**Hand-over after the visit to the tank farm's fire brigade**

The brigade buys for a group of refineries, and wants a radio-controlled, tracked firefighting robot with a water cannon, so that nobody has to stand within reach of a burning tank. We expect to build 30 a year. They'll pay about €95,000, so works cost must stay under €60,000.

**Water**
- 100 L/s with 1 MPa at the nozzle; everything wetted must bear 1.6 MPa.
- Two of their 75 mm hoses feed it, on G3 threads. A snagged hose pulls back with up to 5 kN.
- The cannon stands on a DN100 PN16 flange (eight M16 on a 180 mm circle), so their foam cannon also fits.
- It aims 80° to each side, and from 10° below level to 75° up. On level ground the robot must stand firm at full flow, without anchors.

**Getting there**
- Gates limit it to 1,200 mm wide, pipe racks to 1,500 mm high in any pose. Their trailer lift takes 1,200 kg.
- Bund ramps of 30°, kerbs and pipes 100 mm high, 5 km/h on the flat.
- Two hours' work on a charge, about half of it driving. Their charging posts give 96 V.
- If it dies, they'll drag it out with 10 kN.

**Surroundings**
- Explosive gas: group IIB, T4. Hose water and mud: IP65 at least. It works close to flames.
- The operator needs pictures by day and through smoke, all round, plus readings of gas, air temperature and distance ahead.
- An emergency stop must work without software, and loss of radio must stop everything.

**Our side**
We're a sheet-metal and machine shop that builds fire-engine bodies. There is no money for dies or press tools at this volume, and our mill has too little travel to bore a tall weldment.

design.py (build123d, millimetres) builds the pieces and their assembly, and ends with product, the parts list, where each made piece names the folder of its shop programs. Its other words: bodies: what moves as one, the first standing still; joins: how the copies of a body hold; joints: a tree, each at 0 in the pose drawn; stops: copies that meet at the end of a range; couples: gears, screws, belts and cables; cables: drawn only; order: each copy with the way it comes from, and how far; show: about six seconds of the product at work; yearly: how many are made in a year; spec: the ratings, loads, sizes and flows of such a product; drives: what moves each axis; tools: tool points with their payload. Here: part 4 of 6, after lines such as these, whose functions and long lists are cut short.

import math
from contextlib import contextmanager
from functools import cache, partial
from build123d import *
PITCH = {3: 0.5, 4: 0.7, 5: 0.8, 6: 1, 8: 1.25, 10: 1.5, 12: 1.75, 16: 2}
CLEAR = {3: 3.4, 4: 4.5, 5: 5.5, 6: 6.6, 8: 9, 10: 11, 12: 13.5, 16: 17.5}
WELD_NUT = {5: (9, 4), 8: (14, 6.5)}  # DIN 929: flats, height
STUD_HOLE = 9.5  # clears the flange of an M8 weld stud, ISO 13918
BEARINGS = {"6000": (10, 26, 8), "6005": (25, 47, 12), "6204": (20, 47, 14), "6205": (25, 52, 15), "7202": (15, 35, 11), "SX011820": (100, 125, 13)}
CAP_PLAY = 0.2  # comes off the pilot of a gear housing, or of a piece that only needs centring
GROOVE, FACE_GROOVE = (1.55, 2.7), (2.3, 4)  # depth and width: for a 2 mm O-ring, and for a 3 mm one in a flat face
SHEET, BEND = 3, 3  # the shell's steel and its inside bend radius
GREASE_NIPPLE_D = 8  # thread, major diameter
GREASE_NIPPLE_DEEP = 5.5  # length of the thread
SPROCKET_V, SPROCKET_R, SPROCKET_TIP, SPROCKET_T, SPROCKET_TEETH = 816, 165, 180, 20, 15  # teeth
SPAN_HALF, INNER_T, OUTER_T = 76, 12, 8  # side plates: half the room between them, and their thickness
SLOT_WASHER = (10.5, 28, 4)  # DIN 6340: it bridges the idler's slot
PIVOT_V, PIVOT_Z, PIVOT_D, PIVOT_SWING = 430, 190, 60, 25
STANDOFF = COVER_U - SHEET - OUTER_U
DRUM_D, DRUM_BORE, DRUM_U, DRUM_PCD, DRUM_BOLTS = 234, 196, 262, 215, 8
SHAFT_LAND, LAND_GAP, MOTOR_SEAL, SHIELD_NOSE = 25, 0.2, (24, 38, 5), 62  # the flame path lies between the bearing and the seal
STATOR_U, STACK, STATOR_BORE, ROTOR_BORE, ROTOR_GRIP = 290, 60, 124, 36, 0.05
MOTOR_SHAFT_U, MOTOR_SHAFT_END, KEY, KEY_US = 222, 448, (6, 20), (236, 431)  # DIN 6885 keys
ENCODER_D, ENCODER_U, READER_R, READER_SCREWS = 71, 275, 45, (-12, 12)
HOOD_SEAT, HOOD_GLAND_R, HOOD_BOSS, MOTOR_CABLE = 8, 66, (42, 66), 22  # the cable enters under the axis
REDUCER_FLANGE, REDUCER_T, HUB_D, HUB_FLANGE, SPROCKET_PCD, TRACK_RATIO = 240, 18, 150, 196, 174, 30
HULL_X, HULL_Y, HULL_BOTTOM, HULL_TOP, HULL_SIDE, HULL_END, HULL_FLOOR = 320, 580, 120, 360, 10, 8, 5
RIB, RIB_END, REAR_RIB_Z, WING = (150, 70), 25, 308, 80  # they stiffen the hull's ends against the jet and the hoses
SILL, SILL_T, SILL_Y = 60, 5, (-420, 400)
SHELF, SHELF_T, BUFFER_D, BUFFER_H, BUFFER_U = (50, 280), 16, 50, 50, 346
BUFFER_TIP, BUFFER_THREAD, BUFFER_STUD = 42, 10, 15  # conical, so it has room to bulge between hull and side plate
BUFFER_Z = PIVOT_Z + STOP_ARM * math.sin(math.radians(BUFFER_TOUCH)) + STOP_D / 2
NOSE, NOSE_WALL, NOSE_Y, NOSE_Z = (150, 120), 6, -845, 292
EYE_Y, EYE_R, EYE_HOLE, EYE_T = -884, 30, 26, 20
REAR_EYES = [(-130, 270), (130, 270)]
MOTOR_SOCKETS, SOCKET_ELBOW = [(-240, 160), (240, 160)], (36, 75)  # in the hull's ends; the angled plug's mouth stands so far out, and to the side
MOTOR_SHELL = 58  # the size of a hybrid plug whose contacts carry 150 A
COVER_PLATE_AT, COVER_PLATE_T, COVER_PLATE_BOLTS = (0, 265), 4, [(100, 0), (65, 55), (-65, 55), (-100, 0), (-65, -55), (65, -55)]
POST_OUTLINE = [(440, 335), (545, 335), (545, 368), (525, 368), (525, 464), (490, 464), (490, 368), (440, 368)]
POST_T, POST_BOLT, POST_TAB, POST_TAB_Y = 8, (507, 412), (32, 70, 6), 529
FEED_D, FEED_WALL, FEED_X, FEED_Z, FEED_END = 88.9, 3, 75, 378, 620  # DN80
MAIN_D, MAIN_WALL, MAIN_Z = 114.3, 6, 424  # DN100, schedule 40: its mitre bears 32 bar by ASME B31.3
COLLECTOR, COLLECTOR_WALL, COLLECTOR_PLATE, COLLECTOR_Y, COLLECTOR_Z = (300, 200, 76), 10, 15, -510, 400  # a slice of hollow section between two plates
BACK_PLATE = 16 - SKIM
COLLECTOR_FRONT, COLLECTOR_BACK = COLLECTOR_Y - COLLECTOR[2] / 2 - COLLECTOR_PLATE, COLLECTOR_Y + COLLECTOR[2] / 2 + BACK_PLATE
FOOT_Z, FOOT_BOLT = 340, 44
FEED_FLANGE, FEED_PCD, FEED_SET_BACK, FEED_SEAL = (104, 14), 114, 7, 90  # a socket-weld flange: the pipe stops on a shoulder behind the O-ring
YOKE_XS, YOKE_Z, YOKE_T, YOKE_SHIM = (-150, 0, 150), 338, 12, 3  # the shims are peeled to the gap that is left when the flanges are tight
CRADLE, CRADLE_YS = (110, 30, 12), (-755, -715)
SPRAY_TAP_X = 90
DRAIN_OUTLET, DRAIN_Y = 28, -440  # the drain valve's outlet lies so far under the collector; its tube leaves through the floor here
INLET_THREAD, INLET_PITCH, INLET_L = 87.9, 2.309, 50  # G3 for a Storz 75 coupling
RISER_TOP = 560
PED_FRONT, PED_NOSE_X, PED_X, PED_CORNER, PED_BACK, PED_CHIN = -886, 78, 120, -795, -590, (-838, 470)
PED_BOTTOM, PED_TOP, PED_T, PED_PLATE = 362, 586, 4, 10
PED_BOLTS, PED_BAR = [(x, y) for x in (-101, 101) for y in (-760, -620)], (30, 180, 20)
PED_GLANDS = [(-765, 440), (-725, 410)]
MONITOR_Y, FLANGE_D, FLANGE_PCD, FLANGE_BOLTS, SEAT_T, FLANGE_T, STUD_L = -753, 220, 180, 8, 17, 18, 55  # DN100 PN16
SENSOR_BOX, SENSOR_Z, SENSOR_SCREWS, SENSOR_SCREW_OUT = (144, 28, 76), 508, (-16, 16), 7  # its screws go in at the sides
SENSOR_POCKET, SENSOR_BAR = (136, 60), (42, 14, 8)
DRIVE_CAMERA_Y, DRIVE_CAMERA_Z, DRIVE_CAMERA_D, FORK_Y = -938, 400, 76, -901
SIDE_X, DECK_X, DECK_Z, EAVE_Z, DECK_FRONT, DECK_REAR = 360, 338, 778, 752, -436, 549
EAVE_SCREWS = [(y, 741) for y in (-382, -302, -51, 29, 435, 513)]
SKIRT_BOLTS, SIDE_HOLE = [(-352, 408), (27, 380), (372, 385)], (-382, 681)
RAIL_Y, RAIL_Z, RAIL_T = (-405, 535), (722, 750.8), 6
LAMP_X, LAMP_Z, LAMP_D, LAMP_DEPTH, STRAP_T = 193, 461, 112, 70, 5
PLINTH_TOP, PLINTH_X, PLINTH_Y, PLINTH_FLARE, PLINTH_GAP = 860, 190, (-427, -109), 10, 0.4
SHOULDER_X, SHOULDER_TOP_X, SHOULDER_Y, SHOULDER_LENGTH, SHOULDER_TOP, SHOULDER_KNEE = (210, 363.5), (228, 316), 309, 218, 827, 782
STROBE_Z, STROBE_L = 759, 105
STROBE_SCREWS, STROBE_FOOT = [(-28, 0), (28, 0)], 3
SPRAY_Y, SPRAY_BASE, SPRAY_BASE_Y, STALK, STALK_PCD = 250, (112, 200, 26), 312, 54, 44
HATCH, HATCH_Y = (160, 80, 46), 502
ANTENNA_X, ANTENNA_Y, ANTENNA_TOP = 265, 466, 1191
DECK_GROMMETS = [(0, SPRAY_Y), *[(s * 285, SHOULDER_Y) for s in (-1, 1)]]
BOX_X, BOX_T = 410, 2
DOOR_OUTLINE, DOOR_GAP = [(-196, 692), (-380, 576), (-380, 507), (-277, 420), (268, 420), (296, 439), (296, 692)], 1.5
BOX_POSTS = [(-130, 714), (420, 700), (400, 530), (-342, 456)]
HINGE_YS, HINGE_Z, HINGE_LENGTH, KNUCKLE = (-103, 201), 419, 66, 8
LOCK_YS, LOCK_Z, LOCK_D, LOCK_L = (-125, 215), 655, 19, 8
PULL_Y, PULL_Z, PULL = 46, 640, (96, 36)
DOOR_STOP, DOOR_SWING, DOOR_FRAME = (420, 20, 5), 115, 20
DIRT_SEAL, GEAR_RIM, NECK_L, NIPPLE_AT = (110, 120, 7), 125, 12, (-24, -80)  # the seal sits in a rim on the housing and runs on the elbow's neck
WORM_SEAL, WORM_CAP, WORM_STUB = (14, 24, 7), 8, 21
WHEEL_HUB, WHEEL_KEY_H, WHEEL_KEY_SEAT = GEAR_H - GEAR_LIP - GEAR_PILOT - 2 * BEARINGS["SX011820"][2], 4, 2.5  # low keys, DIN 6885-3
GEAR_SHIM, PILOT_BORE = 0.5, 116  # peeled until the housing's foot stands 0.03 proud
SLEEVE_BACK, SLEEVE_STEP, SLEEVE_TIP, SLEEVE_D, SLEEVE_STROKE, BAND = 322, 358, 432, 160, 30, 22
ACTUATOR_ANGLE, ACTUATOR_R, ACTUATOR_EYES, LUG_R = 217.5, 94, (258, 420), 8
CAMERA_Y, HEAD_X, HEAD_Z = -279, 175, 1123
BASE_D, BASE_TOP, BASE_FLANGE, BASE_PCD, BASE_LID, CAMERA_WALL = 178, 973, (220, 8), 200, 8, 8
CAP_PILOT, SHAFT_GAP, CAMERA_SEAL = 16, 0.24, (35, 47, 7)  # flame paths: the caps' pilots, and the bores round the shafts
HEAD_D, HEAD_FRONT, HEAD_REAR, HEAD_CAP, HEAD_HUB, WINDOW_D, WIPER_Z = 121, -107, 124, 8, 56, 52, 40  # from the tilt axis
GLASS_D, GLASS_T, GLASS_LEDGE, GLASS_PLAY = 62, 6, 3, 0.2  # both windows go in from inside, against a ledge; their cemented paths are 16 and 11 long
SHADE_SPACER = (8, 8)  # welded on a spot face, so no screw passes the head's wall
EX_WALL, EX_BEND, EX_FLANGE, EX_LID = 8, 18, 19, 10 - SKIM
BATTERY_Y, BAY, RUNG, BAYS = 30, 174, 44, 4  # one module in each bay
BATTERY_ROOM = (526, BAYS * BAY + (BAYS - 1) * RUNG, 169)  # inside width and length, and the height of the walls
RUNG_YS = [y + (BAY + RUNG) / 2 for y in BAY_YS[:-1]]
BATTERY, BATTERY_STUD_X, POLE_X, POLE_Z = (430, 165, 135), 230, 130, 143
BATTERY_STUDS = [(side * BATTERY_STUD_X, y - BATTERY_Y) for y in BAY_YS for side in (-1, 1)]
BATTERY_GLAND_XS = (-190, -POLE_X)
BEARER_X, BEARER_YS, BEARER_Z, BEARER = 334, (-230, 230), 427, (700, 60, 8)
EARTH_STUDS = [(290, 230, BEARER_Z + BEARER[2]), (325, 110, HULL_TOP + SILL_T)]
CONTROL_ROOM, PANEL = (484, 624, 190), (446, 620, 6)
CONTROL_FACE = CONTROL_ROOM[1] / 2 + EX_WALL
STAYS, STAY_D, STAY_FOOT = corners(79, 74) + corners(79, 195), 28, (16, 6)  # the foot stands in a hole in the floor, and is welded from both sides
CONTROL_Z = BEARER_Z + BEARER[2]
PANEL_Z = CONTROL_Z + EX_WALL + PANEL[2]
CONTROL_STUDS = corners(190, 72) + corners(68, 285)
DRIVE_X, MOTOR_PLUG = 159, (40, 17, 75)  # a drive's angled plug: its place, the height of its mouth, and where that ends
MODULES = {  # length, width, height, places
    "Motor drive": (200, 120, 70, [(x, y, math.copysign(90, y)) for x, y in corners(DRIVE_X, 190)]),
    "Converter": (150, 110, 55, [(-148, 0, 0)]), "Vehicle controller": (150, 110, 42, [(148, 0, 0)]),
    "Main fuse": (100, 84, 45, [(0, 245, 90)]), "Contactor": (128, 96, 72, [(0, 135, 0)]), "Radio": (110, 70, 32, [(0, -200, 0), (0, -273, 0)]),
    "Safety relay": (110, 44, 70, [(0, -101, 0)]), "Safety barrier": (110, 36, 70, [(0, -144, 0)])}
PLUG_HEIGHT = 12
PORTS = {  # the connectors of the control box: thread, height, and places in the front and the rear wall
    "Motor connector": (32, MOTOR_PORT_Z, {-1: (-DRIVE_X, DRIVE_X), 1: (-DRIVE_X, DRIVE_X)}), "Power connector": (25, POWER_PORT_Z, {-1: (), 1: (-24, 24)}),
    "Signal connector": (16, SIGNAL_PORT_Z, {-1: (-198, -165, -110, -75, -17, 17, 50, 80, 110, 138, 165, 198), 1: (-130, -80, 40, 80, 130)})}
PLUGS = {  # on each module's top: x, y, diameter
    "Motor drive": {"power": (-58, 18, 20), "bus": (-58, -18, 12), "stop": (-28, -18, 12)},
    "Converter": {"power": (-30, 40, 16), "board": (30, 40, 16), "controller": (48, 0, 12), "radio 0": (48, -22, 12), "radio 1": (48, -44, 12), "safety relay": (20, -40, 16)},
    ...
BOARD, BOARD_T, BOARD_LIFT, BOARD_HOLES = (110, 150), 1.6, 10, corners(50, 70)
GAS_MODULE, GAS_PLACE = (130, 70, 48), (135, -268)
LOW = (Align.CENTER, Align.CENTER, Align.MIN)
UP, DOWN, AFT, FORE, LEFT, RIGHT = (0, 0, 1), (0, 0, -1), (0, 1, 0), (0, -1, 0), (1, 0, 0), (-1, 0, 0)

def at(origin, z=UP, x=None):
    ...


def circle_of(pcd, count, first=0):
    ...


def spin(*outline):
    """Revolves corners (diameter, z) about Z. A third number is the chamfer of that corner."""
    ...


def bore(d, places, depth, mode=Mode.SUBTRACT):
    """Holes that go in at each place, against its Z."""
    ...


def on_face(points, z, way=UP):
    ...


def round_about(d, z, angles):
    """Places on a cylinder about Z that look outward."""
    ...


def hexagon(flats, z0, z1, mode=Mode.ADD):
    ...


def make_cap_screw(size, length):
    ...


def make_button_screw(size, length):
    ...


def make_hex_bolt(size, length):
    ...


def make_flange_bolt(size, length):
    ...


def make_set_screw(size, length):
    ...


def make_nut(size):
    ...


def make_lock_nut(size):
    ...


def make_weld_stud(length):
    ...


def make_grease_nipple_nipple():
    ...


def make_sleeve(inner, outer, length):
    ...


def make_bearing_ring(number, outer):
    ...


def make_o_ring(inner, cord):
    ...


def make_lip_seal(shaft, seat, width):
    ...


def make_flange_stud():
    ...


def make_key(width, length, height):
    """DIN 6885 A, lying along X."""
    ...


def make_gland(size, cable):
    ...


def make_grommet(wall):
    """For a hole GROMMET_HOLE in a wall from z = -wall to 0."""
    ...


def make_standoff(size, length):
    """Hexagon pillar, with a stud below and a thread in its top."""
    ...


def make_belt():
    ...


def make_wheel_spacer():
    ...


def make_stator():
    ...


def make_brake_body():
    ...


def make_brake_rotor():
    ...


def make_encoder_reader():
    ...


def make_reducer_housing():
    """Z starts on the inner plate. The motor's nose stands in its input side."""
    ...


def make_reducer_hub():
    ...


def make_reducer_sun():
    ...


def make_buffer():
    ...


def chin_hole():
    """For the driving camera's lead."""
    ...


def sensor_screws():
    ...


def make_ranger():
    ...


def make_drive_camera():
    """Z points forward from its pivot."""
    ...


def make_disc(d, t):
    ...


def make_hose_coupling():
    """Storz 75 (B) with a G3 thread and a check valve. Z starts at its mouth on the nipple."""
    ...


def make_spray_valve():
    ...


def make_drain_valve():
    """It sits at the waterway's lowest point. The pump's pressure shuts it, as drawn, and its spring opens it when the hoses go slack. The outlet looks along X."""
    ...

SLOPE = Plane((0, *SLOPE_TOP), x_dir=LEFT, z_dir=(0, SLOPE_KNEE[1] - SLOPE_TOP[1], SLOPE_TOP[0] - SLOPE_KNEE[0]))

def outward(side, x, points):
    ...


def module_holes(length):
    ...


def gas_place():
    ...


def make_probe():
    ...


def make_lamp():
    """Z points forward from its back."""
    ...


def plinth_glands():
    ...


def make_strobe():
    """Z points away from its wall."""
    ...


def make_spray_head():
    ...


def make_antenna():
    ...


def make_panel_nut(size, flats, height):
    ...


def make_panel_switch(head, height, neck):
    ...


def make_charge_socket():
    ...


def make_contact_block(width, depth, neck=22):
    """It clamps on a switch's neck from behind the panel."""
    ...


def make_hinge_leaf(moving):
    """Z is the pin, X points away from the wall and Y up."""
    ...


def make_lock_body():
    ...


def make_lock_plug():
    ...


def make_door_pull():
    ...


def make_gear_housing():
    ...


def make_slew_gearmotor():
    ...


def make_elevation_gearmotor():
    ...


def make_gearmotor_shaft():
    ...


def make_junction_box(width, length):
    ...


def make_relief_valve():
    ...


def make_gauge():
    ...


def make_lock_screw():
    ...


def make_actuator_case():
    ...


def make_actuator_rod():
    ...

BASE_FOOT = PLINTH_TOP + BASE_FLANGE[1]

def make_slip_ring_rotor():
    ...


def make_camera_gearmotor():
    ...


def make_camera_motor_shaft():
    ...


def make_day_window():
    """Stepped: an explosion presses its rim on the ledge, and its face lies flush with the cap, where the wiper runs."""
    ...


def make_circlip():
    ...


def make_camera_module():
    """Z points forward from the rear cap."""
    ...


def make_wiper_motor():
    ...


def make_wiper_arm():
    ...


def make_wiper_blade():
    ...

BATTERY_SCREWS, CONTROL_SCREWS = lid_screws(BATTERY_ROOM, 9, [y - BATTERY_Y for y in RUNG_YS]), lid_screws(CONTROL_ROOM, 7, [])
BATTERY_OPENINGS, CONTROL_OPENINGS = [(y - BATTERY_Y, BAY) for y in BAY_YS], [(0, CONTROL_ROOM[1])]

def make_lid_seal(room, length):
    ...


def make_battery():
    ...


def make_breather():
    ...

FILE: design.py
def module_places(name):
    return [Pos(x, y, PANEL_Z) * Rot(0, 0, turn) for x, y, turn in MODULES[name][3]]


def module_screws():
    return [place * Pos(*p) for name, (length, *_) in MODULES.items() for place in module_places(name) for p in module_holes(length)]


def make_mounting_panel():
    """It lies on the box's floor in heat-sink paste. The drives and the converter are cooled through it: the box's 110 kg take a battery charge's losses with less than 20 K."""
    with BuildPart() as panel:
        with BuildSketch():
            RectangleRounded(*PANEL[:2], 8)
            for d, points in ((STAY_D + 8, STAYS), (STUD_HOLE, CONTROL_STUDS), (5, [(p.position.X, p.position.Y) for p in module_screws()]), (3, BOARD_HOLES)):  # M5 and M3
                with Locations(*points):
                    Circle(d / 2, mode=Mode.SUBTRACT)
        extrude(amount=PANEL[2])
    return panel.part


def make_module(length, width, height, plugs=(), hole=CLEAR[5]):
    """A cased unit on a foot with two screw holes; keyed plugs stand in its sockets."""
    with BuildPart() as module:
        Box(length, width, 5, align=LOW)
        Box(length - 28, width, height, align=LOW)
        for x, y, d in plugs:
            with Locations((x, y, height - 16)):
                Cylinder(d / 2 + 1.5, 20, align=LOW)
                Cylinder(d / 2, 16 + PLUG_HEIGHT, align=LOW)
        bore(hole, on_face(module_holes(length), 5), 5)
    return module.part


def make_motor_drive():
    (x, rise, mouth), height = MOTOR_PLUG, MODULES["Motor drive"][2]
    with BuildPart() as drive:
        add(make_module(*MODULES["Motor drive"][:3], PLUGS["Motor drive"].values()))
        bore(36, [at((x, 0, height), DOWN)], rise + 16, Mode.ADD)
        bore(30, [at((mouth, 0, height + rise), LEFT)], mouth - x, Mode.ADD)
    return drive.part


def make_driver_board():
    with BuildPart() as board:
        with BuildSketch():
            RectangleRounded(*BOARD, 3)
            with Locations(*BOARD_HOLES):
                Circle(1.6, mode=Mode.SUBTRACT)
        extrude(amount=BOARD_T)
    return board.part


def make_connector(size, cable, shell, length):
    """A socket that screws into the wall, with its plug in it."""
    body, nut = shell - 4, 0.6 * length
    with BuildPart() as connector:
        spin((0, -EX_WALL), (size, -EX_WALL), (size, 0), (size + 2, 0), (size + 2, 10), (shell, 10, 1), (shell, nut, 1), (body, nut), (body, length - 5), (cable + 3, length), (0, length))
        hexagon(size + 4, 0, 5)
        Hole(cable / 2)
    return connector.part


def make_hull_connector():
    """The plug's mouth, which clamps the cable, looks toward -X."""
    out, aside = SOCKET_ELBOW
    with BuildPart() as connector:
        spin((0, -HULL_END - 5), (32, -HULL_END - 5), (32, 0), (36, 0), (36, 6), (MOTOR_SHELL, 6, 1), (MOTOR_SHELL, out + MOTOR_SHELL / 2, 4), (0, out + MOTOR_SHELL / 2))
        hexagon(38, 0, 5)
        bore(34, [at((-aside, 0, out), RIGHT)], aside, Mode.ADD)
        bore(MOTOR_SHELL - 10, [at((16 - aside, 0, out), RIGHT)], aside - 16, Mode.ADD)
        bore(MOTOR_CABLE, [at((-aside, 0, out), RIGHT), at((0, 0, -HULL_END - 5), DOWN)], 20)
    return connector.part


# ================================================================ the parts list
STEEL, S355, C45, INOX = "mild steel S235", "structural steel S355", "steel C45", "stainless steel 304"
ALUMINIUM, CASTING, BRONZE = "aluminium 6061-T6", "aluminium A356", "phosphor bronze"
RED, BLACK, GREY, DARK, ZINC = "#d81232 paint", "#26282b paint", "#8d9094 paint", "#3b3d41 paint", "zinc steel"
PIECES, MAKERS = {}, {}


def made(material, finish, *names):
    for name in names:
        folder = name.lower().replace(" ", "_")
        PIECES[name], MAKERS[name] = {"folder": folder, "material": material, "finish": finish}, globals()["make_" + folder]


def bought(name, make, sold_as, grams=None, material=None, finish=None, threads=None):
    words = {"bought": sold_as, "grams": grams, "material": material, "finish": finish, "threads": threads}
    PIECES[name], MAKERS[name] = {key: value for key, value in words.items() if value}, make
    return name


def thread(d, pitch, places, length, male=False):
    """Threads that run from each place against its Z."""
    return [{"male": male, "d": d, "pitch": pitch, "from": list(p.position), "to": list((p * Pos(0, 0, -length)).position)} for p in places]


def stud(d, pitch, length):
    return thread(d, pitch, [Pos()], length, male=True)


made(S355, BLACK, "Hull floor", "Hull side", "Hull front", "Hull rear", "Hull rib", "Buffer shelf", "Nose beam", "Nose plate", "Tow eye", "Pedestal floor",
     "Inner plate", "Outer plate", "Pivot tube", "Stop bar", "Tension block", "Battery tray", "Battery end", "Bulkhead", "Battery flange", "Worm cap")
made(S355, GREY, "Battery lid", "Control tray", "Control front", "Control back", "Control stay", "Control flange", "Control lid")
made(STEEL, BLACK, "Left sill", "Right sill", "Pedestal wall", "Pedestal side", "Pedestal top", "Pedestal bar", "Sensor bar", "Hull cover", "Rear post", "Post tab", "Drive guard",
     "Left box", "Right box", "Box post", "Door", "Door stop", "Aiming bracket", "Monitor seat", "Motor end plate")
made(STEEL, RED, "Side panel", "Deck", "Deck rail", "Brow bar", "Plinth", "Shoulder", "Spray base", "Aerial cover", "Left cheek", "Right cheek",
     "Probe pocket", "Pocket side", "Lamp strap", "Tail panel", "Apron", "Cover face", "Cover rim")
made(STEEL, DARK, "Bonnet")
made(STEEL, GREY, "Bearer", "Motor drum")
made(STEEL, ZINC, "Bearer post", "Pivot cap", "Motor shield", "Lock cam")
made("wear steel 450 HB", "blackened steel", "Sprocket")
made(C45, "blackened steel", "Idler", "Idler spacer", "Road wheel", "Pivot stub")
made("alloy steel 42CrMo4", "blackened steel", "Wheel axle", "Idler axle")
made(C45, "steel", "Motor shaft", "Worm", "Camera worm", "Bearing spacer")
made("alloy steel 42CrMo4", "steel", "Worm wheel")
made(BRONZE, "bronze", "Pivot bush", "Camera wheel")
made("acetal (POM)", "black plastic", "Belt guide")
made(INOX, BLACK, "Collector", "Collector front", "Collector back", "Collector foot", "Feed pipe", "Feed flange", "Pipe yoke", "Cradle", "Outlet pipe", "Riser pipe", "Riser spigot", "Inlet nipple")
made(INOX, "stainless steel", "Camera fork", "Swivel spigot", "Spider", "Baffle stem", "Spray stalk", "Pan spindle", "Tilt shaft", "Window guard")
made(INOX, "chrome", "Base flange", "Base tube", "Base lid", "Column floor", "Column", "Column cap", "Trunnion", "Day tube", "Thermal tube", "Head hub",
     "Day cap", "Thermal cap", "Rear cap", "Day shade", "Thermal shade")
made(ALUMINIUM, BLACK, "Sensor box", "Gear housing")
made(ALUMINIUM, "black anodised", "Nozzle body", "Nozzle sleeve", "Baffle")
made(ALUMINIUM, RED, "Monitor base")
made(ALUMINIUM, "aluminium", "Mounting panel", "Pan bracket", "Tilt bracket")
made(CASTING, RED, "Lower elbow", "Upper elbow")
made(CASTING, BLACK, "Brake hood")
made("FR4", "green plastic", "Driver board")
PIECES["Elevation housing"], MAKERS["Elevation housing"] = {**PIECES["Gear housing"], "finish": RED}, make_gear_housing

MOTOR, BRAKE = "frameless PM motor 196 x 60, 96 V 4.5 kW 14 N m 3000 rpm", "spring-applied holding brake 24 V 38 W 32 N m"
REDUCER = f"planetary wheel reducer {TRACK_RATIO}:1, 1200 N m, with a disconnect cap for towing"
bought("Belt", make_belt, "steel-cored rubber track 180 x 72 x 30, flame-retardant and antistatic", 23500, "rubber", "#2b2b2d rubber")
bought("Stator", make_stator, MOTOR, 9800, "steel", "copper")
bought("Rotor", partial(make_sleeve, ROTOR_BORE, STATOR_BORE - 2, STACK), MOTOR, 4600, "steel", "steel")
bought("Brake body", make_brake_body, BRAKE, 2900, "steel", ZINC)
bought("Brake rotor", make_brake_rotor, BRAKE, 400, "steel", "blackened steel")
bought("Encoder ring", partial(make_sleeve, 25, ENCODER_D, 8), "magnetic pole ring 71 x 25 x 8, 112 poles", 150, "steel", "blackened steel")
bought("Encoder reader", make_encoder_reader, "magnetic encoder read head 5 V, ABZ", 20, "PA6", "black plastic")
bought("Reducer housing", make_reducer_housing, REDUCER, 11500, "steel", BLACK)
bought("Reducer hub", make_reducer_hub, REDUCER, 8500, "steel", BLACK, thread(12, PITCH[12], on_face(circle_of(SPROCKET_PCD, DRUM_BOLTS), SPAN_HALF - SPROCKET_T / 2), 18))
bought("Reducer sun", make_reducer_sun, REDUCER, 900, "steel", "steel")
bought("Key", partial(make_key, *KEY, KEY[0]), "parallel key DIN 6885 A 6 x 6 x 20", 5, C45, "steel")
bought("Low key", partial(make_key, *KEY, WHEEL_KEY_H), "low parallel key DIN 6885-3 A 6 x 4 x 20", 3.5, C45, "steel")
bought("Bearing shim", partial(make_sleeve, PILOT_BORE, BEARINGS["SX011820"][1] - CAP_PLAY, GEAR_SHIM), "laminated shim ring 116 x 124.8, in leaves of 0.025, peeled from 1 to 0.5", 7, INOX, "stainless steel")
bought("Cover pillar", partial(make_standoff, 6, STANDOFF), "hexagon pillar M6 x 40, male and female", 25, "steel", ZINC, stud(6, 1, OUTER_T) + thread(6, 1, [Pos(0, 0, STANDOFF)], 14))
bought("Buffer", make_buffer, "conical polyurethane bump stop 50 x 50, 90 Shore A, 30 kN, M10 stud", 170, "TPU", "black rubber", stud(BUFFER_THREAD, PITCH[BUFFER_THREAD], BUFFER_STUD))
bought("Grease nipple", make_grease_nipple_nipple, "grease nipple M8x1, DIN 71412 A, straight", 4.4, "steel", ZINC, stud(GREASE_NIPPLE_D, 1, GREASE_NIPPLE_DEEP))
for seal, sizes, kind, grams in (("Shaft seal", MOTOR_SEAL, "rotary shaft seal", 7), ("Worm seal", WORM_SEAL, "rotary shaft seal", 4),
                                 ("Camera seal", CAMERA_SEAL, "rotary shaft seal with a stainless spring", 11), ("Dirt seal", DIRT_SEAL, "cased wiper seal", 28)):
    bought(seal, partial(make_lip_seal, *sizes), f"{kind} {' x '.join(map(str, sizes))}, NBR", grams, "rubber NBR", "black rubber")
bought("Relief valve", make_relief_valve, "grease relief valve M6, opens at 0.1 bar", 3, INOX, "stainless steel", stud(6, 1, 5))
bought("Lock screw", make_lock_screw, "square-head set screw M8 x 13, black", 26, INOX, "blackened steel", stud(8, PITCH[8], 13))
bought("Wheel spacer", make_wheel_spacer, "steel spacer tube 26 x 20.2 x 26, E355, with faced ends", 43, "steel", ZINC)
bought("Slot washer", partial(make_sleeve, *SLOT_WASHER), "hardened washer DIN 6340 10.5 x 28 x 4", 17, "steel", "blackened steel")
bought("Battery seal", partial(make_lid_seal, BATTERY_ROOM, BAY), "NBR O-ring cord 3, vulcanised to a ring 1415 long", 12, "rubber NBR", "black rubber")
bought("Control seal", partial(make_lid_seal, CONTROL_ROOM, CONTROL_ROOM[1]), "NBR O-ring cord 3, vulcanised to a ring 2230 long", 19, "rubber NBR", "black rubber")
bought("Sealing washer", partial(make_sleeve, 8.5, 14, 1), "bonded seal washer M8", 1, "steel", ZINC)
bought("Yoke shim", partial(make_sleeve, CLEAR[8], 30, YOKE_SHIM), "laminated shim washer 9 x 30, peeled from 6 to 3", 15, INOX, "stainless steel")
bought("Hose ferrule", partial(make_sleeve, 15, 17, 20), "crimp ferrule for a 15 mm tube", 8, INOX, "stainless steel")
bought("Breather", make_breather, "Ex d sintered breather M25 x 1.5", 90, INOX, "stainless steel", stud(25, 1.5, EX_WALL))
bought("Hull connector", make_hull_connector, f"Ex d angled hybrid plug and socket, shell size {MOTOR_SHELL}, entry M32 x 1.5, 125 V 150 A, with cable clamp", 950, "brass", BLACK, stud(32, 1.5, HULL_END + 5))
for connector, sizes, rating, grams in (("Motor connector", (MOTOR_CABLE, MOTOR_SHELL, 62), f"hybrid, shell size {MOTOR_SHELL}, 125 V 150 A", 700),
                                        ("Power connector", (15, 31, 45), "125 V 250 A", 210), ("Signal connector", (9, 22, 45), "60 V 8 A a pole", 90)):
    size = PORTS[connector][0]
    bought(connector, partial(make_connector, size, *sizes), f"Ex d keyed plug and socket M{size} x 1.5, {rating}", grams, "brass", "nickel", stud(size, 1.5, EX_WALL))
bought("Motor gland", partial(make_gland, 32, MOTOR_CABLE), "Ex d cable gland M32 x 1.5, with O-ring and cable clamp", 150, "brass", BLACK, stud(32, 1.5, 8))
bought("Power gland", partial(make_gland, 25, 15), "Ex d cable gland M25 x 1.5", 95, "brass", "nickel", stud(25, 1.5, 8))
bought("Monitor gland", partial(make_gland, 20, 10), "Ex d cable gland M20 x 1.5", 65, "brass", "nickel", stud(20, 1.5, 8))
bought("Signal gland", partial(make_gland, 16, 9), "Ex d cable gland M16 x 1.5", 40, "brass", "nickel", stud(16, 1.5, 8))
bought("Deck grommet", partial(make_grommet, SHEET), "rubber grommet 30 x 17, for a 3 mm wall", 6, "rubber", "black rubber")

bought("Pedestal grommet", partial(make_grommet, PED_T), "rubber grommet 30 x 17, for a 4 mm wall", 6, "rubber", "black rubber")
bought("Floor grommet", partial(make_grommet, HULL_FLOOR), "rubber grommet 30 x 17, for a 5 mm wall", 6, "rubber", "black rubber")
bought("Charge socket", make_charge_socket, "Ex d charging socket 125 V 50 A with screw cap, M32 x 1.5", 330, ALUMINIUM, BLACK, stud(32, 1.5, 16))
bought("Charge switch", partial(make_contact_block, 70, 70, 32), "Ex d interlock switch for the charging socket, 2 poles, 125 V 50 A, with 63 A fuse: open until the plug is locked in",
       640, ALUMINIUM, GREY, thread(32, 1.5, [at((0, 0, 0), DOWN)], 14))
bought("Hose coupling", make_hose_coupling, "Storz 75 (B) coupling with check valve, G3", 1100, ALUMINIUM, "aluminium", thread(INLET_THREAD, INLET_PITCH, [at((0, 0, 0), DOWN)], INLET_L - 28))
bought("Spray valve", make_spray_valve, "Ex mb solenoid valve DN9 with a potted coil, strainer and a push-in fitting for a 15 mm tube, 24 V 10 W, 16 bar", 650, "brass", "brass", stud(20, 1.5, COLLECTOR_WALL))
bought("Drain valve", make_drain_valve, "automatic drain valve DN12, angled, M20 x 1.5 with bonded seal and a push-in fitting for a 15 mm tube, open under 0.3 bar, 25 bar", 230, "brass", "brass", stud(20, 1.5, COLLECTOR_WALL))
bought("Spray head", make_spray_head, "water curtain spray head M20 x 1.5", 480, ALUMINIUM, BLACK, thread(20, 1.5, [at((0, 0, 0), DOWN)], 17))
bought("Ranger", make_ranger, "Ex ib ultrasonic range sensor M30, 12 V 1 W, 6 m", 260, "PA6", "black plastic", stud(30, 1.5, 14))
DRIVE_CAMERA, LAMP = "Ex d driving camera 24 V 5 W", "Ex d LED headlamp 24 V 30 W"
bought("Drive camera", make_drive_camera, DRIVE_CAMERA, 900, INOX, "chrome", thread(6, 1, round_about(DRIVE_CAMERA_D, 0, (0, 180)), 11))
bought("Drive camera glass", partial(make_disc, 50, 3), DRIVE_CAMERA, 15, "glass", "#1c2028 plastic")
bought("Lamp", make_lamp, LAMP, 750, ALUMINIUM, "chrome", thread(10, PITCH[10], [at((0, 0, 0), DOWN)], 18))
bought("Lamp glass", partial(make_disc, LAMP_D - 16, 6), LAMP, 110, "glass", "clear")
bought("Probe", make_probe, "Ex ib temperature and humidity probe M12, 12 V, 4 to 20 mA", 90, INOX, "blackened steel", stud(12, 1, 10))
bought("Strobe", make_strobe, "Ex mb potted LED warning strobe 24 V 3 W, surface mount", 130, "PC", "#e4e4e8 plastic")
bought("Antenna", make_antenna, "fibreglass antenna 410 mm, N bulkhead", 210, "PA6", "black plastic", stud(16, 1, 14))
bought("Antenna nut", partial(make_panel_nut, 16, 19, 4), "bulkhead nut M16 x 1", 4, "brass", "nickel", thread(16, 1, [Pos(0, 0, 4)], 4))
bought("Stop button", partial(make_panel_switch, 40, 42, 16), "Ex d emergency stop button 22 mm, latching", 60, "PA6", "red plastic", stud(22, 1, 16))
bought("Stop contacts", partial(make_contact_block, 44, 56), "Ex d contact block for the stop button, 2 NC, 24 V 6 A, with a potted lead", 170, "PA6", "grey plastic", thread(22, 1, [at((0, 0, 0), DOWN)], 14))
bought("Isolator knob", partial(make_panel_switch, 50, 38, 16), "battery isolator knob 22 mm", 55, "PA6", "black plastic", stud(22, 1, 16))
bought("Isolator", partial(make_contact_block, 70, 60), "Ex d battery isolator, 2 poles, 125 V 250 A", 520, "PA6", "grey plastic", thread(22, 1, [at((0, 0, 0), DOWN)], 14))
HINGE, LOCK = "weld-on torque hinge 66 x 38, 6 N m", "cam lock 19 x 8"
bought("Hinge leaf", partial(make_hinge_leaf, False), HINGE, 42, STEEL, BLACK)
bought("Hinge flap", partial(make_hinge_leaf, True), HINGE, 28, STEEL, BLACK)
bought("Lock body", make_lock_body, LOCK, 20, "zinc", "chrome", stud(LOCK_D, 1, LOCK_L))
bought("Lock plug", make_lock_plug, LOCK, 12, "zinc", "chrome", thread(4, PITCH[4], [at((0, 0, -LOCK_L - 1.9), DOWN)], 7))
bought("Lock nut", partial(make_panel_nut, LOCK_D, 22, 4), "panel nut M19 x 1", 5, "steel", ZINC, thread(LOCK_D, 1, [Pos(0, 0, 4)], 4))
bought("Door pull", make_door_pull, "snap-in recessed pull 96 x 36", 22, "ABS", "black plastic")
SLEW_MOTOR, ELEVATION_MOTOR = "Ex d right-angle geared DC motor 24 V 60 W, 60 rpm 7 N m, with multi-turn absolute encoder", "Ex d geared DC motor 24 V 60 W, 60 rpm 7 N m, with multi-turn absolute encoder"
bought("Slew gearmotor", make_slew_gearmotor, SLEW_MOTOR, 2700, ALUMINIUM, BLACK)
bought("Slew motor shaft", make_gearmotor_shaft, SLEW_MOTOR, 30, "steel", "steel")
bought("Elevation gearmotor", make_elevation_gearmotor, ELEVATION_MOTOR, 1100, ALUMINIUM, BLACK)
bought("Elevation motor shaft", make_gearmotor_shaft, ELEVATION_MOTOR, 30, "steel", "steel")
bought("Slew junction box", partial(make_junction_box, 74, 100), "Ex mb potted junction box 100 x 74 x 24", 280, ALUMINIUM, BLACK)
bought("Elevation junction box", partial(make_junction_box, 44, 112), "Ex mb potted junction box 112 x 44 x 24", 190, ALUMINIUM, BLACK)
bought("Gauge", make_gauge, "pressure gauge 40 mm, 0 to 25 bar, M10 x 1", 70, INOX, "chrome", stud(10, 1, 9))
bought("Bumper", partial(make_sleeve, SLEEVE_D - 3.9, SLEEVE_D + 2, BAND), "rubber bumper band 156 x 22", 40, "rubber", "#d81232 rubber")
ACTUATOR, CAMERA_MOTOR = "Ex d linear actuator 24 V 15 W, 30 mm 500 N, with limit switches inside its case", "geared DC motor 24 V 15 W, 160 rpm 0.65 N m, 10 mm shaft with a tang, with multi-turn absolute encoder"
bought("Actuator case", make_actuator_case, ACTUATOR, 330, ALUMINIUM, BLACK)
bought("Actuator rod", make_actuator_rod, ACTUATOR, 60, INOX, "blackened steel", thread(6, 1, [Pos(0, 0, ACTUATOR_EYES[1])], 12))
bought("Camera gearmotor", make_camera_gearmotor, CAMERA_MOTOR, 190, "zinc", ZINC)
bought("Camera motor shaft", make_camera_motor_shaft, CAMERA_MOTOR, 10, "steel", "steel")
SLIP_RING, WIPER = "capsule slip ring 12.5 mm, 18 ways 2 A", "geared DC motor 24 V 3 W, 15 rpm 0.4 N m, with a sealed, knurled shaft and limit switches"
bought("Slip ring rotor", make_slip_ring_rotor, SLIP_RING, 10, "PA6", "black plastic")
bought("Slip ring stator", partial(make_disc, 8, 26), SLIP_RING, 4, "PA6", "black plastic")
bought("Wiper motor", make_wiper_motor, WIPER, 55, "steel", ZINC, thread(8, 1, [Pos(0, 0, HEAD_CAP + CAP_PILOT)], HEAD_CAP + CAP_PILOT, male=True))
bought("Wiper shaft", partial(make_disc, 4.05, 26), WIPER, 3, "steel", "steel")
bought("Wiper arm", make_wiper_arm, "wiper arm with a 50 mm blade", 11, INOX, "blackened steel")
bought("Wiper blade", make_wiper_blade, "wiper arm with a 50 mm blade", 1, "rubber EPDM", "black rubber")
module_threads = thread(5, PITCH[5], on_face(module_holes(GAS_MODULE[0]), 0, DOWN), 5)
bought("Day camera", make_camera_module, "30x zoom camera module 24 V 6 W", 520, ALUMINIUM, "black plastic")
bought("Thermal camera", make_camera_module, "thermal imaging module 640 x 512, 24 V 4 W", 560, ALUMINIUM, "black plastic")
bought("Day window", make_day_window, "stepped toughened glass window 62 / 52 x 11", 71, "glass", "#20242a plastic")
bought("Thermal window", partial(make_disc, GLASS_D - GLASS_PLAY, GLASS_T), "germanium window 62 x 6", 96, "glass", "#20242a plastic")
bought("Circlip", make_circlip, "internal circlip DIN 472 62 x 2", 13, "stainless spring steel 301", "stainless steel")
PIECES["Circlip"]["flexible"] = True
bought("Shade spacer", partial(make_sleeve, 4, *SHADE_SPACER), "weld stud with inside thread M4, 8 x 8, ISO 13918 IT, A2-50", 2, INOX, "stainless steel", thread(4, PITCH[4], [Pos(0, 0, SHADE_SPACER[1])], SHADE_SPACER[1]))
bought("Board spacer", partial(make_sleeve, 3.2, 6, BOARD_LIFT), "spacer 6 x 3.2 x 10", 2, "brass", "brass")
bought("Battery", make_battery, "LiFePO4 battery module 24 V 100 Ah for series use, with BMS, thermistors and 250 A fuse", 20500, "steel", "#2f5fa8 paint")
bought("Gas module", partial(make_module, *GAS_MODULE, hole=5), "Ex d ib six-gas detector 12 V 2 W", 420, "ABS", "grey plastic", module_threads)
bought("Motor drive", make_motor_drive, "PM motor drive 96 V, 60 A rated 150 A peak, base-plate cooled, CAN, two-channel STO, brake output 2 A from a 24 V input of its own", 2100, ALUMINIUM, "aluminium")
for module, (sold_as, grams, finish) in {
        "Converter": ("DC-DC converter 96 V to 24 V 25 A, base-plate cooled, with five fused outputs", 1100, "aluminium"),
        "Vehicle controller": ("vehicle controller 24 V 10 W, CAN and Ethernet, with fused sensor supplies", 650, BLACK),
        "Main fuse": ("two-pole fuse holder 125 V, with fuses of 250 A and 10 A and an insulation monitor", 480, "grey plastic"),
        "Contactor": ("DC contactor 250 A with precharge and four fuses of 80 A, coil 24 V 6 W", 950, "black plastic"),
        "Safety relay": ("two-channel safety relay 24 V 3 W, six force-guided contacts of 6 A with suppressors, reset and enable inputs", 380, "#e8c410 plastic"),
        "Safety barrier": ("isolating Ex ib IIB safety barrier 24 V 6 W, four channels of 12 V with their signals", 340, "#5aa0dc plastic"),
        "Radio": ("data and video radio 24 V 12 W, 2 W at the antenna through an Ex i isolator", 330, DARK)}.items():
    bought(module, partial(make_module, *MODULES[module][:3], PLUGS[module].values()), sold_as, grams, ALUMINIUM, finish)


def wetted_screw(size, length):
    return bought(f"Stainless screw M{size}x{length}", partial(make_cap_screw, size, length), f"ISO4762 M{size}x{length} A4", material=INOX, finish="stainless steel")


def cap_screw(size, length):
    return bought(f"Cap screw M{size}x{length}", partial(make_cap_screw, size, length), f"ISO4762 M{size}x{length}", finish=ZINC)


def lid_screw():
    return bought("Lid screw", partial(make_cap_screw, 8, 20), "ISO4762 M8x20 12.9", finish="blackened steel")


def button_screw(size, length):
    return bought(f"Button screw M{size}x{length}", partial(make_button_screw, size, length), f"ISO7380 M{size}x{length}", finish=ZINC)


def hex_bolt(size, length):
    return bought(f"Bolt M{size}x{length}", partial(make_hex_bolt, size, length), f"ISO4017 M{size}x{length}", finish=ZINC)


def wetted_bolt(size, length):
    return bought(f"Stainless bolt M{size}x{length}", partial(make_hex_bolt, size, length), f"ISO4017 M{size}x{length} A4", material=INOX, finish="stainless steel")


def set_screw(size, length):
    return bought(f"Set screw M{size}x{length}", partial(make_set_screw, size, length), f"ISO4026 M{size}x{length} A4", material=INOX, finish="stainless steel")


def nut(size):
    return bought(f"Nut M{size}", partial(make_nut, size), f"ISO4032 M{size}")


def lock_nut(size):
    return bought(f"Lock nut M{size}", partial(make_lock_nut, size), f"ISO7040 M{size}")


def weld_nut(size):
    flats, height = WELD_NUT[size]
    return bought(f"Weld nut M{size}", partial(make_panel_nut, size, flats, height), f"hexagon weld nut DIN 929 M{size}", round(0.01 * size ** 3, 1), STEEL, BLACK,
                  thread(size, PITCH[size], [Pos(0, 0, height)], height))


def weld_stud(length, material=STEEL):
    kind, grade = ("Weld stud", "steel 4.8") if material == STEEL else ("Stainless stud", "A2-50")
    return bought(f"{kind} M8x{length}", partial(make_weld_stud, length), f"weld stud M8 x {length}, ISO 13918 PT, {grade}", round(length / 3, 1), material, "steel",
                  thread(8, PITCH[8], [Pos(0, 0, length)], length - 2, male=True))


def thin_nut(size, pitch=1.5):
    return bought(f"Thin nut M{size}", partial(make_panel_nut, size, size + 4, 4), f"brass locknut M{size} x {pitch}", round(size / 4), "brass", "nickel", thread(size, pitch, [Pos(0, 0, 4)], 4))


def o_ring(inner, cord=3):
    return bought(f"O-ring {inner:g}x{cord}", partial(make_o_ring, inner, cord), f"ORING {inner:g}x{cord}")  # NBR 70


bought("Large washer", partial(make_sleeve, 8.4, 24, 2), "large washer DIN 9021 8.4 x 24 x 2", 6, "steel", ZINC)
bought("Washer M16", partial(make_sleeve, 17, 30, 3), "ISO7089 M16")
bought("Flange stud", make_flange_stud, "stud bolt DIN 976 M16 x 55, 8.8", 72, "steel", ZINC, thread(16, PITCH[16], [Pos(0, 0, STUD_L)], STUD_L, male=True))
bought("Axle bolt", partial(make_flange_bolt, 10, 25), "serrated flange bolt DIN 6921 M10 x 25, 10.9", 28, "steel", ZINC, stud(10, PITCH[10], 25))
OPEN_BEARINGS = {"SX011820": ("crossed roller bearing SX011820, 100 x 125 x 13, 97 kN axial and 39 kN radial static", 130, 300),
                 "7202": ("angular contact ball bearing 7202 B, 15 x 35 x 11, 17 kN axial static", 15, 30)}  # they run in the gear's grease
for number in BEARINGS:  # the others are sealed on both sides (2RS), and have C3 clearance for their tight seats
    for k, ring in enumerate(("inner", "outer"), 1):
        words = (OPEN_BEARINGS[number][0], OPEN_BEARINGS[number][k], "steel", "steel") if number in OPEN_BEARINGS else (f"BEARING {number}",)
        bought(f"Bearing {number} {ring}", partial(make_bearing_ring, number, ring == "outer"), *words)


# ================================================================ putting it together
# Every screw without a lock nut goes in with thread locker, which also seals the threads that pass a wall. It is no join here
PLACES, BODIES, JOINS, JOINTS, STOPS, COUPLES, DRIVES, ORDER = {}, {"frame": []}, [], [], [], [], [], []
BENCHES = [ORDER]


def place(name, location, body="frame"):
    PLACES.setdefault(name, []).append(location)
    copy = f"{name}-{len(PLACES[name])}"
    BODIES.setdefault(body, []).append(copy)
    return copy


def axis_of(location, sign=1):
    return [round(sign * c, 6) for c in Plane(location).z_dir]


def step(copies, way, travel=60, **how):
    BENCHES[-1].append({"put": list(copies), **({"from": list(way), "travel": travel} if way else {}), **how})


def put(name, location, body="frame", way=None, travel=60, **how):
    """One copy. It comes in along its own Z unless a way is given."""
    copy = place(name, location, body)
    step([copy], None if "in_place" in how or "path" in how else way or axis_of(location), travel, **how)
    return copy


def put_all(name, locations, body="frame", travel=60):
    """Copies that don't touch each other: one step for each way that they come from."""
    copies, ways = [place(name, location, body) for location in locations], {}
    for copy, location in zip(copies, locations):
        ways.setdefault(tuple(axis_of(location)), []).append(copy)
    for way, together in ways.items():
        step(together, way, travel)
    return copies


@contextmanager
def group(name, way=None, travel=60, **how):
    """Built aside, then put on as one."""
    BENCHES.append([])
    yield
    ORDER.append({"group": name, "steps": BENCHES.pop()})
    step(["@" + name], way, travel, **how)


def join(kind, first, *others):
    JOINS.extend([first, other, kind] for other in others)


weld, press = partial(join, "weld"), partial(join, "press")


def bearing(number, location, shaft_body, housing_body, way=None, travel=60):
    rings = [place(f"Bearing {number} inner", location, shaft_body), place(f"Bearing {number} outer", location, housing_body)]
    step(rings, way or axis_of(location), travel)
    return rings


def hinge(name, on, moves, location, sign=1, **more):
    JOINTS.append({"name": name, "type": "hinge", "on": on, "moves": moves, "at": list(location.position), "axis": axis_of(location, sign), **more})


def drive(joint, fixed, moving, rated, peak, speed, brake=True):
    # Only the tracks have brakes. For the worms and the actuator's screw, "brake" says that they lock themselves
    DRIVES.append({"joint": joint, "by": [fixed, moving], "rated": rated, "peak": peak, "speed": speed, "brake": brake})


def under(location, places):
    return [location * p for p in places]


FLIP, SIDES, BATTERY_FLOOR = Rot(180, 0, 0), (1, -1), Pos(0, BATTERY_Y, HULL_BOTTOM + HULL_FLOOR)


def behind(places, wall):
    return [p * Pos(0, 0, -wall) * FLIP for p in places]


def put_glands(name, size, places, wall, travel=15):
    put_all(name, places)
    put_all(thin_nut(size), behind(places, wall), travel=travel)


def put_ring(inner, cord, location, body="frame"):
    put(o_ring(inner, cord), location, body, in_place="opened")


def profile(x):
    """For a plate that is drawn in (y, z)."""
    return at((x, 0, 0), LEFT, AFT)


def facing_fore(y, z=0, x=0):
    return at((x, y, z), FORE, LEFT)


def build_frame():
    floor = put("Hull floor", Pos(0, 0, HULL_BOTTOM))
    sides = [put("Hull side", profile(s * (HULL_X - HULL_SIDE / 2)), way=(s, 0, 0)) for s in SIDES]
    front, rear = put("Hull front", facing_fore(HULL_END - HULL_Y)), put("Hull rear", facing_fore(HULL_Y), way=AFT)
    weld(floor, *sides, front, rear)
    weld(front, put("Hull rib", Pos(0, HULL_END - HULL_Y, NOSE_Z - NOSE[1] / 2), travel=140))
    weld(rear, put("Hull rib", Pos(0, HULL_Y, REAR_RIB_Z)))
    for s, side, sill in zip(SIDES, sides, ("Left sill", "Right sill")):
        shelves = [put("Buffer shelf", at((s * HULL_X, y, BUFFER_Z + BUFFER_H), UP, (s, 0, 0)), way=(s, 0, 0)) for y in (-PIVOT_V, PIVOT_V)]
        angle = put(sill, at((s * (SIDE_X - SHEET), 0, HULL_TOP), UP, (-s, 0, 0)))
        weld(side, front, rear, *shelves, angle)
        weld(angle, *put_all(weld_nut(8), behind(outward(s, SIDE_X - SHEET, SKIRT_BOLTS), SILL_T)))
    beam, nose = put("Nose beam", facing_fore(-HULL_Y, NOSE_Z)), put("Nose plate", facing_fore(NOSE_Y, NOSE_Z))
    platform = put("Pedestal floor", Pos(0, 0, PED_BOTTOM - PED_PLATE))
    weld(beam, front, nose, platform)
    weld(front, platform)
    weld("Left sill-1", put(weld_stud(16), Pos(*EARTH_STUDS[1])))
    weld(nose, put("Tow eye", at((0, EYE_Y, NOSE_Z), LEFT, AFT), way=FORE))
    weld(rear, *[put("Tow eye", at((x, HULL_Y + NOSE_Y - HULL_END - EYE_Y, z), LEFT, FORE), way=AFT) for x, z in REAR_EYES])
    for s, side in zip(SIDES, sides):
        post = put("Rear post", profile(s * (HULL_X + POST_T / 2)), way=(s, 0, 0))
        weld(post, side, put("Post tab", Pos(s * (HULL_X + POST_TAB[0] / 2), POST_TAB_Y, POST_OUTLINE[4][1])))
    with group("battery box", UP, 320):
        bulkheads = [("Bulkhead", facing_fore(y + EX_WALL / 2, HULL_BOTTOM + HULL_FLOOR)) for y in RUNG_YS]
        tray, flange = weld_box("Battery", BATTERY_ROOM, BATTERY_FLOOR, ("Battery end", "Battery end"), BATTERY_STUDS, bulkheads)
        weld(flange, *[f"Bulkhead-{k}" for k in range(1, BAYS)])
    weld(floor, tray)
    for s in SIDES:
        sockets = [at((x, s * HULL_Y, z), (0, s, 0), (x, 0, 0)) for x, z in MOTOR_SOCKETS]
        put_all("Hull connector", sockets)
        step([place(thin_nut(32), seat) for seat in behind(sockets, HULL_END)], None, path=[[0, -s * 80, 0], [0, 0, 260]])
        cover = at((s * HULL_X, *COVER_PLATE_AT), (s, 0, 0), AFT)
        put("Hull cover", cover)
        put_all(hex_bolt(8, 16), under(cover, on_face(COVER_PLATE_BOLTS, COVER_PLATE_T)))


def weld_box(name, room, floor, ends, studs, between):
    """Between the ends stand bulkheads or stays."""
    tray = put(f"{name} tray", floor * Rot(0, 0, 90))
    walls = [put(end, floor * facing_fore(y), way=UP, travel=220) for end, y in zip(ends, (-room[1] / 2, room[1] / 2 + EX_WALL))]
    weld(tray, *walls, *put_all(weld_stud(20), under(floor, on_face(studs, EX_WALL)), travel=220), *[put(piece, where, way=UP, travel=220) for piece, where in between])
    flange = put(f"{name} flange", floor * Pos(0, 0, room[2]))
    weld(flange, tray, *walls)
    return tray, flange


def close_box(name, room, floor, openings, screws):
    top = floor * Pos(0, 0, room[2] + EX_FLANGE)
    with group(f"{name.lower()} lid", UP, 130):
        put(f"{name} lid", top)
        for y, _ in openings:
            put(f"{name} seal", top * Pos(0, y, FACE_GROOVE[0] / 2), in_place="opened")
    put_all(lid_screw(), under(top, on_face(screws, EX_LID)), travel=130)
    return top


def build_battery():
    for name, end in (("Breather", -1), ("Power gland", 1)):
        put_all(name, [BATTERY_FLOOR * at((x, end * (BATTERY_ROOM[1] / 2 + EX_WALL), EX_WALL + POLE_Z), (0, end, 0), LEFT) for x in BATTERY_GLAND_XS])
    put_all("Battery", [BATTERY_FLOOR * Pos(0, y, EX_WALL) * Rot(0, 0, 180 * k) for k, (y, _) in enumerate(BATTERY_OPENINGS)], travel=320)
    put_all(lock_nut(8), under(BATTERY_FLOOR, on_face(BATTERY_STUDS, EX_WALL + 6)), travel=300)
    close_box("Battery", BATTERY_ROOM, BATTERY_FLOOR, BATTERY_OPENINGS, BATTERY_SCREWS)


def build_waterway():
    feet = [at((s * COLLECTOR[0] / 2, HULL_END - HULL_Y, FOOT_Z), AFT, (0, 0, s)) for s in SIDES]
    ports = [at((s * FEED_X, COLLECTOR_BACK, FEED_Z), AFT, LEFT) for s in SIDES]
    studs = lambda z: [port * p for port in ports for p in on_face(circle_of(FEED_PCD, 4, 45), z)]
    put("Floor grommet", Pos(0, DRAIN_Y, HULL_BOTTOM + HULL_FLOOR))
    with group("pipework", UP, 200):
        back, collector, front = (put(name, facing_fore(y, COLLECTOR_Z)) for name, y in (
            ("Collector back", COLLECTOR_BACK), ("Collector", COLLECTOR_BACK - BACK_PLATE), ("Collector front", COLLECTOR_FRONT + COLLECTOR_PLATE)))
        weld(collector, back, front, *[put("Collector foot", foot, way=(s, 0, 0)) for s, foot in zip(SIDES, feet)])
        weld(back, *put_all(weld_stud(25, INOX), studs(0)))
        outlet = put("Outlet pipe", at((0, COLLECTOR_FRONT, MAIN_Z), FORE, UP))
        riser = put("Riser pipe", at((0, MONITOR_Y, RISER_TOP), DOWN, AFT), way=UP, travel=130)
        weld(outlet, front, riser, *[put("Cradle", facing_fore(y, PED_BOTTOM), way=DOWN) for y in CRADLE_YS])
        weld(riser, put("Riser spigot", Pos(0, MONITOR_Y, RISER_TOP)))
        put("Spray valve", Pos(SPRAY_TAP_X, COLLECTOR_Y, COLLECTOR_Z + COLLECTOR[1] / 2))
        put("Drain valve", at((0, COLLECTOR_Y, COLLECTOR_Z - COLLECTOR[1] / 2), DOWN, AFT))
    put_all(cap_screw(8, 16), [foot * Pos(0, FOOT_BOLT, 6) for foot in feet])
    with group("feed pipes", path=[[0, 26, 0], [0, 0, 200]]):  # they come off by themselves, to free the battery
        yoke = put("Pipe yoke", facing_fore(HULL_Y + YOKE_SHIM + YOKE_T))
        for port in ports:
            feed = put("Feed pipe", port * Pos(0, 0, FEED_SET_BACK), way=FORE)
            weld(feed, yoke, put("Feed flange", port, way=FORE), put("Inlet nipple", port * Pos(0, 0, FEED_END - COLLECTOR_BACK)))
        for port in ports:
            put_ring(FEED_SEAL, 3, port * Pos(0, 0, FACE_GROOVE[0] / 2))
    for seat in studs(FEED_FLANGE[1]):
        x = seat.position.X
        put(lock_nut(8), seat, path=[[0, 30, 0], [-x if abs(x) < FEED_X else math.copysign(20, x), 0, 0], [0, 0, 200]])
    step([place("Yoke shim", at((x, HULL_Y, YOKE_Z), AFT)) for x in YOKE_XS], UP, 120)
    put_all(cap_screw(8, 25), [at((x, HULL_Y + YOKE_SHIM + YOKE_T, YOKE_Z), AFT) for x in YOKE_XS])
    put_all("Hose coupling", [at((s * FEED_X, FEED_END + 28, FEED_Z), AFT, LEFT) for s in SIDES])

def build_controls():
    floor = Pos(0, 0, CONTROL_Z)
    posts = [(s * BEARER_X, y) for s in SIDES for y in BEARER_YS]
    put_all("Bearer post", on_face(posts, HULL_TOP + SILL_T), travel=80)
    with group("control box", UP, 220):
        stays = [("Control stay", p) for p in under(floor, on_face(STAYS, EX_WALL))]
        tray, _ = weld_box("Control", CONTROL_ROOM, floor, ("Control front", "Control back"), CONTROL_STUDS, stays)
        bearers = [put("Bearer", Pos(0, y, BEARER_Z), way=DOWN) for y in BEARER_YS]
        weld(tray, *bearers)
        weld(bearers[1], put(weld_stud(16), Pos(*EARTH_STUDS[0])))
        for name, (_, z, walls) in PORTS.items():  # every lead is plugged in from outside, with the lid shut
            put_all(name, [at((x, wall * CONTROL_FACE, z), (0, wall, 0), LEFT) for wall, xs in walls.items() for x in xs])
    put_all(cap_screw(10, 90), on_face(posts, CONTROL_Z), travel=100)
    put_all(lock_nut(10), on_face(posts, HULL_TOP, DOWN))
    for name, lift in (("Large washer", 1), (lock_nut(8), 3)):
        put_all(name, [Pos(x, y, z + lift) for x, y, z in EARTH_STUDS])
    with group("panel", UP, 240):
        put("Mounting panel", floor * Pos(0, 0, EX_WALL))
        for name in MODULES:
            put_all(name, module_places(name), travel=90)
        put_all(cap_screw(5, 10), [p * Pos(0, 0, 5) for p in module_screws()], travel=90)
        put_all("Board spacer", on_face(BOARD_HOLES, PANEL_Z), travel=90)
        put("Driver board", Pos(0, 0, PANEL_Z + BOARD_LIFT), travel=90)
        put_all(cap_screw(3, 16), on_face(BOARD_HOLES, PANEL_Z + BOARD_LIFT + BOARD_T), travel=90)
    put_all(lock_nut(8), on_face(CONTROL_STUDS, PANEL_Z), travel=240)
    top = close_box("Control", CONTROL_ROOM, floor, CONTROL_OPENINGS, CONTROL_SCREWS)
    for name, lift in (("Sealing washer", 0), (lid_screw(), 1)):
        put_all(name, under(top, on_face(STAYS, EX_LID + lift)), travel=130)


def build_pedestal():
    box, fork = facing_fore(PED_FRONT, SENSOR_Z), at((0, FORK_Y, DRIVE_CAMERA_Z), UP, AFT)
    with group("pedestal", UP, 290):
        wall, top = put("Pedestal wall", Pos()), put("Pedestal top", Pos(0, 0, PED_TOP - PED_PLATE))
        middle = (PED_BOLTS[0][1] + PED_BOLTS[1][1]) / 2
        side = put("Pedestal side", profile(PED_T / 2 - PED_X), way=RIGHT)
        for sheet, (x, _) in zip((side, wall), PED_BOLTS[::2]):
            weld(sheet, top, put("Pedestal bar", Pos(x, middle, PED_BOTTOM), way=DOWN))
        weld(wall, side)
        weld(top, put("Monitor seat", Pos(0, MONITOR_Y, PED_TOP)))
        put_all("Pedestal grommet", [box, chin_hole()])
        put_glands("Monitor gland", 20, [at((-PED_X, y, z), RIGHT) for y, z in PED_GLANDS], PED_T)
        weld(wall, *[put("Sensor bar", at((s * (SENSOR_POCKET[0] / 2 - 0.1), PED_FRONT - SENSOR_SCREW_OUT, SENSOR_Z), (s, 0, 0), UP), way=FORE) for s in SIDES])
        put("Sensor box", box)
        put_all(button_screw(4, 12), under(box, sensor_screws()))
        put("Ranger", box * Pos(0, 0, SENSOR_BOX[1]))
        put("Camera fork", fork, way=FORE)
        put_all(cap_screw(5, 12), [at((x, FORK_Y, SENSOR_Z - SENSOR_BOX[2] / 2 - SHEET), DOWN) for x in (-14, 14)])
        camera = facing_fore(FORK_Y, DRIVE_CAMERA_Z)
        step([place("Drive camera", camera), place("Drive camera glass", camera * Pos(0, 0, FORK_Y - DRIVE_CAMERA_Y - 6))], FORE, 90)
        put_all(cap_screw(6, 12), under(camera, round_about(DRIVE_CAMERA_D + 2 * SHEET, 0, (0, 180))))
    put_all(cap_screw(10, 25), on_face(PED_BOLTS, PED_BOTTOM - PED_PLATE, DOWN))


def build_side(s, hand):
    wall = lambda x, y, z, way=1: at((s * x, y, z), (way * s, 0, 0), UP)
    out, door_body, hinge_x = (s, 0, 0), f"{hand} door", BOX_X + KNUCKLE / 2 + 0.2
    knuckles = [at((s * hinge_x, y, HINGE_Z), (0, -s, 0), out) for y in HINGE_YS]
    with group(f"{hand} side", out):
        box = put(f"{hand.capitalize()} box", Pos())
        weld(box, *[put("Box post", wall(SIDE_X, y, z), way=(-s, 0, 0)) for y, z in BOX_POSTS])
        stop = put("Door stop", at((s * (BOX_X - BOX_T), PULL_Y, DOOR_OUTLINE[0][1] + 3), (-s, 0, 0), AFT))
        door = put("Door", profile(s * (BOX_X - BOX_T / 2)), door_body, out)
        weld(box, stop)
        for knuckle in knuckles:
            leaf, flap = place("Hinge leaf", knuckle), place("Hinge flap", knuckle, door_body)
            step([leaf, flap], out)
            weld(box, leaf)
            weld(door, flap)
        join("snap", door, put("Door pull", at((s * BOX_X, PULL_Y, PULL_Z), out, (0, s, 0)), door_body))
        locks = [f"{hand} {end} lock" for end in ("front", "rear")]
        for lock, y in zip(locks, LOCK_YS):
            seat = wall(BOX_X, y, LOCK_Z)
            pair = [place("Lock body", seat, door_body), place("Lock plug", seat, lock)]
            step(pair, out)
            put("Lock nut", wall(BOX_X - BOX_T, y, LOCK_Z, -1), door_body)
            put("Lock cam", wall(BOX_X - LOCK_L, y, LOCK_Z, -1), lock)
            put(button_screw(4, 6), wall(BOX_X - LOCK_L - 2, y, LOCK_Z, -1), lock)
            hinge(lock, door_body, lock, seat, holds_by=pair)
        put("Side panel", profile(s * (SIDE_X - SHEET / 2)), way=(-s, 0, 0))
        put_all(cap_screw(6, 12), [wall(SIDE_X - SHEET, y, z, -1) for y, z in BOX_POSTS])
    put_all(hex_bolt(8, 16), outward(s, SIDE_X, SKIRT_BOLTS))
    hinge(door_body, "frame", door_body, knuckles[0], -1, range=[0, DOOR_SWING], after={lock: 90 for lock in locks}, holds_by=[leaf, flap])
    STOPS.append({"joint": door_body, "at": 0, "between": [door, stop]})


def build_deck():
    with group("deck", UP, 120):
        deck = put("Deck", Pos())
        rails = [put("Deck rail", profile(s * (SIDE_X - SHEET - RAIL_T / 2)), way=DOWN) for s in SIDES]
        weld(deck, *rails, put("Brow bar", SLOPE.location * Pos(0, 0, -SHEET - RAIL_T), way=DOWN), put("Plinth", Pos()),
             put("Spray base", Pos(0, SPRAY_BASE_Y, DECK_Z)), put("Aerial cover", Pos(0, HATCH_Y, DECK_Z)),
             *[put("Shoulder", at((0, SHOULDER_Y, 0), UP, (s, 0, 0))) for s in SIDES])
        put_all("Deck grommet", on_face(DECK_GROMMETS, DECK_Z - SHEET, DOWN))
        put("Gas module", gas_place(), path=[[0, 0, 2], [-GAS_PLACE[0], 0, 0], [0, 0, -150]])
        put_all(cap_screw(5, 8), under(gas_place(), on_face(module_holes(GAS_MODULE[0]), -SHEET, DOWN)))
        put_glands("Signal gland", 16, plinth_glands(), SHEET, 90)
        strobes = [at((s * SHOULDER_X[1], SHOULDER_Y, STROBE_Z), (s, 0, 0), AFT) for s in SIDES]
        put_all("Strobe", strobes)
        put_all(cap_screw(3, 6), [strobe * seat for strobe in strobes for seat in on_face(STROBE_SCREWS, STROBE_FOOT)], travel=60)
        stalk = Pos(0, SPRAY_Y, DECK_Z + SPRAY_BASE[2])
        with group("spray stalk", UP):
            join("crimp", put("Spray stalk", stalk), put("Hose ferrule", stalk * FLIP))
        put_all(button_screw(3, 8), under(stalk, on_face(circle_of(STALK_PCD, 4, 45), 4)))
        put("Spray head", stalk * Pos(0, 0, STALK))
        aerials = [(s * ANTENNA_X, ANTENNA_Y) for s in SIDES]
        put_all("Antenna", on_face(aerials, DECK_Z))
        put_all("Antenna nut", on_face(aerials, DECK_Z - SHEET, DOWN))
        build_camera()
        bolts = [(x, CAMERA_Y + y) for x, y in circle_of(BASE_PCD, 4, 45)]
        put_all(cap_screw(8, 25), on_face(bolts, BASE_FOOT), travel=30)
        put_all(lock_nut(8), on_face(bolts, PLINTH_TOP - SHEET, DOWN), travel=150)
    for s in SIDES:
        put_all(button_screw(5, 10), outward(s, SIDE_X, EAVE_SCREWS))
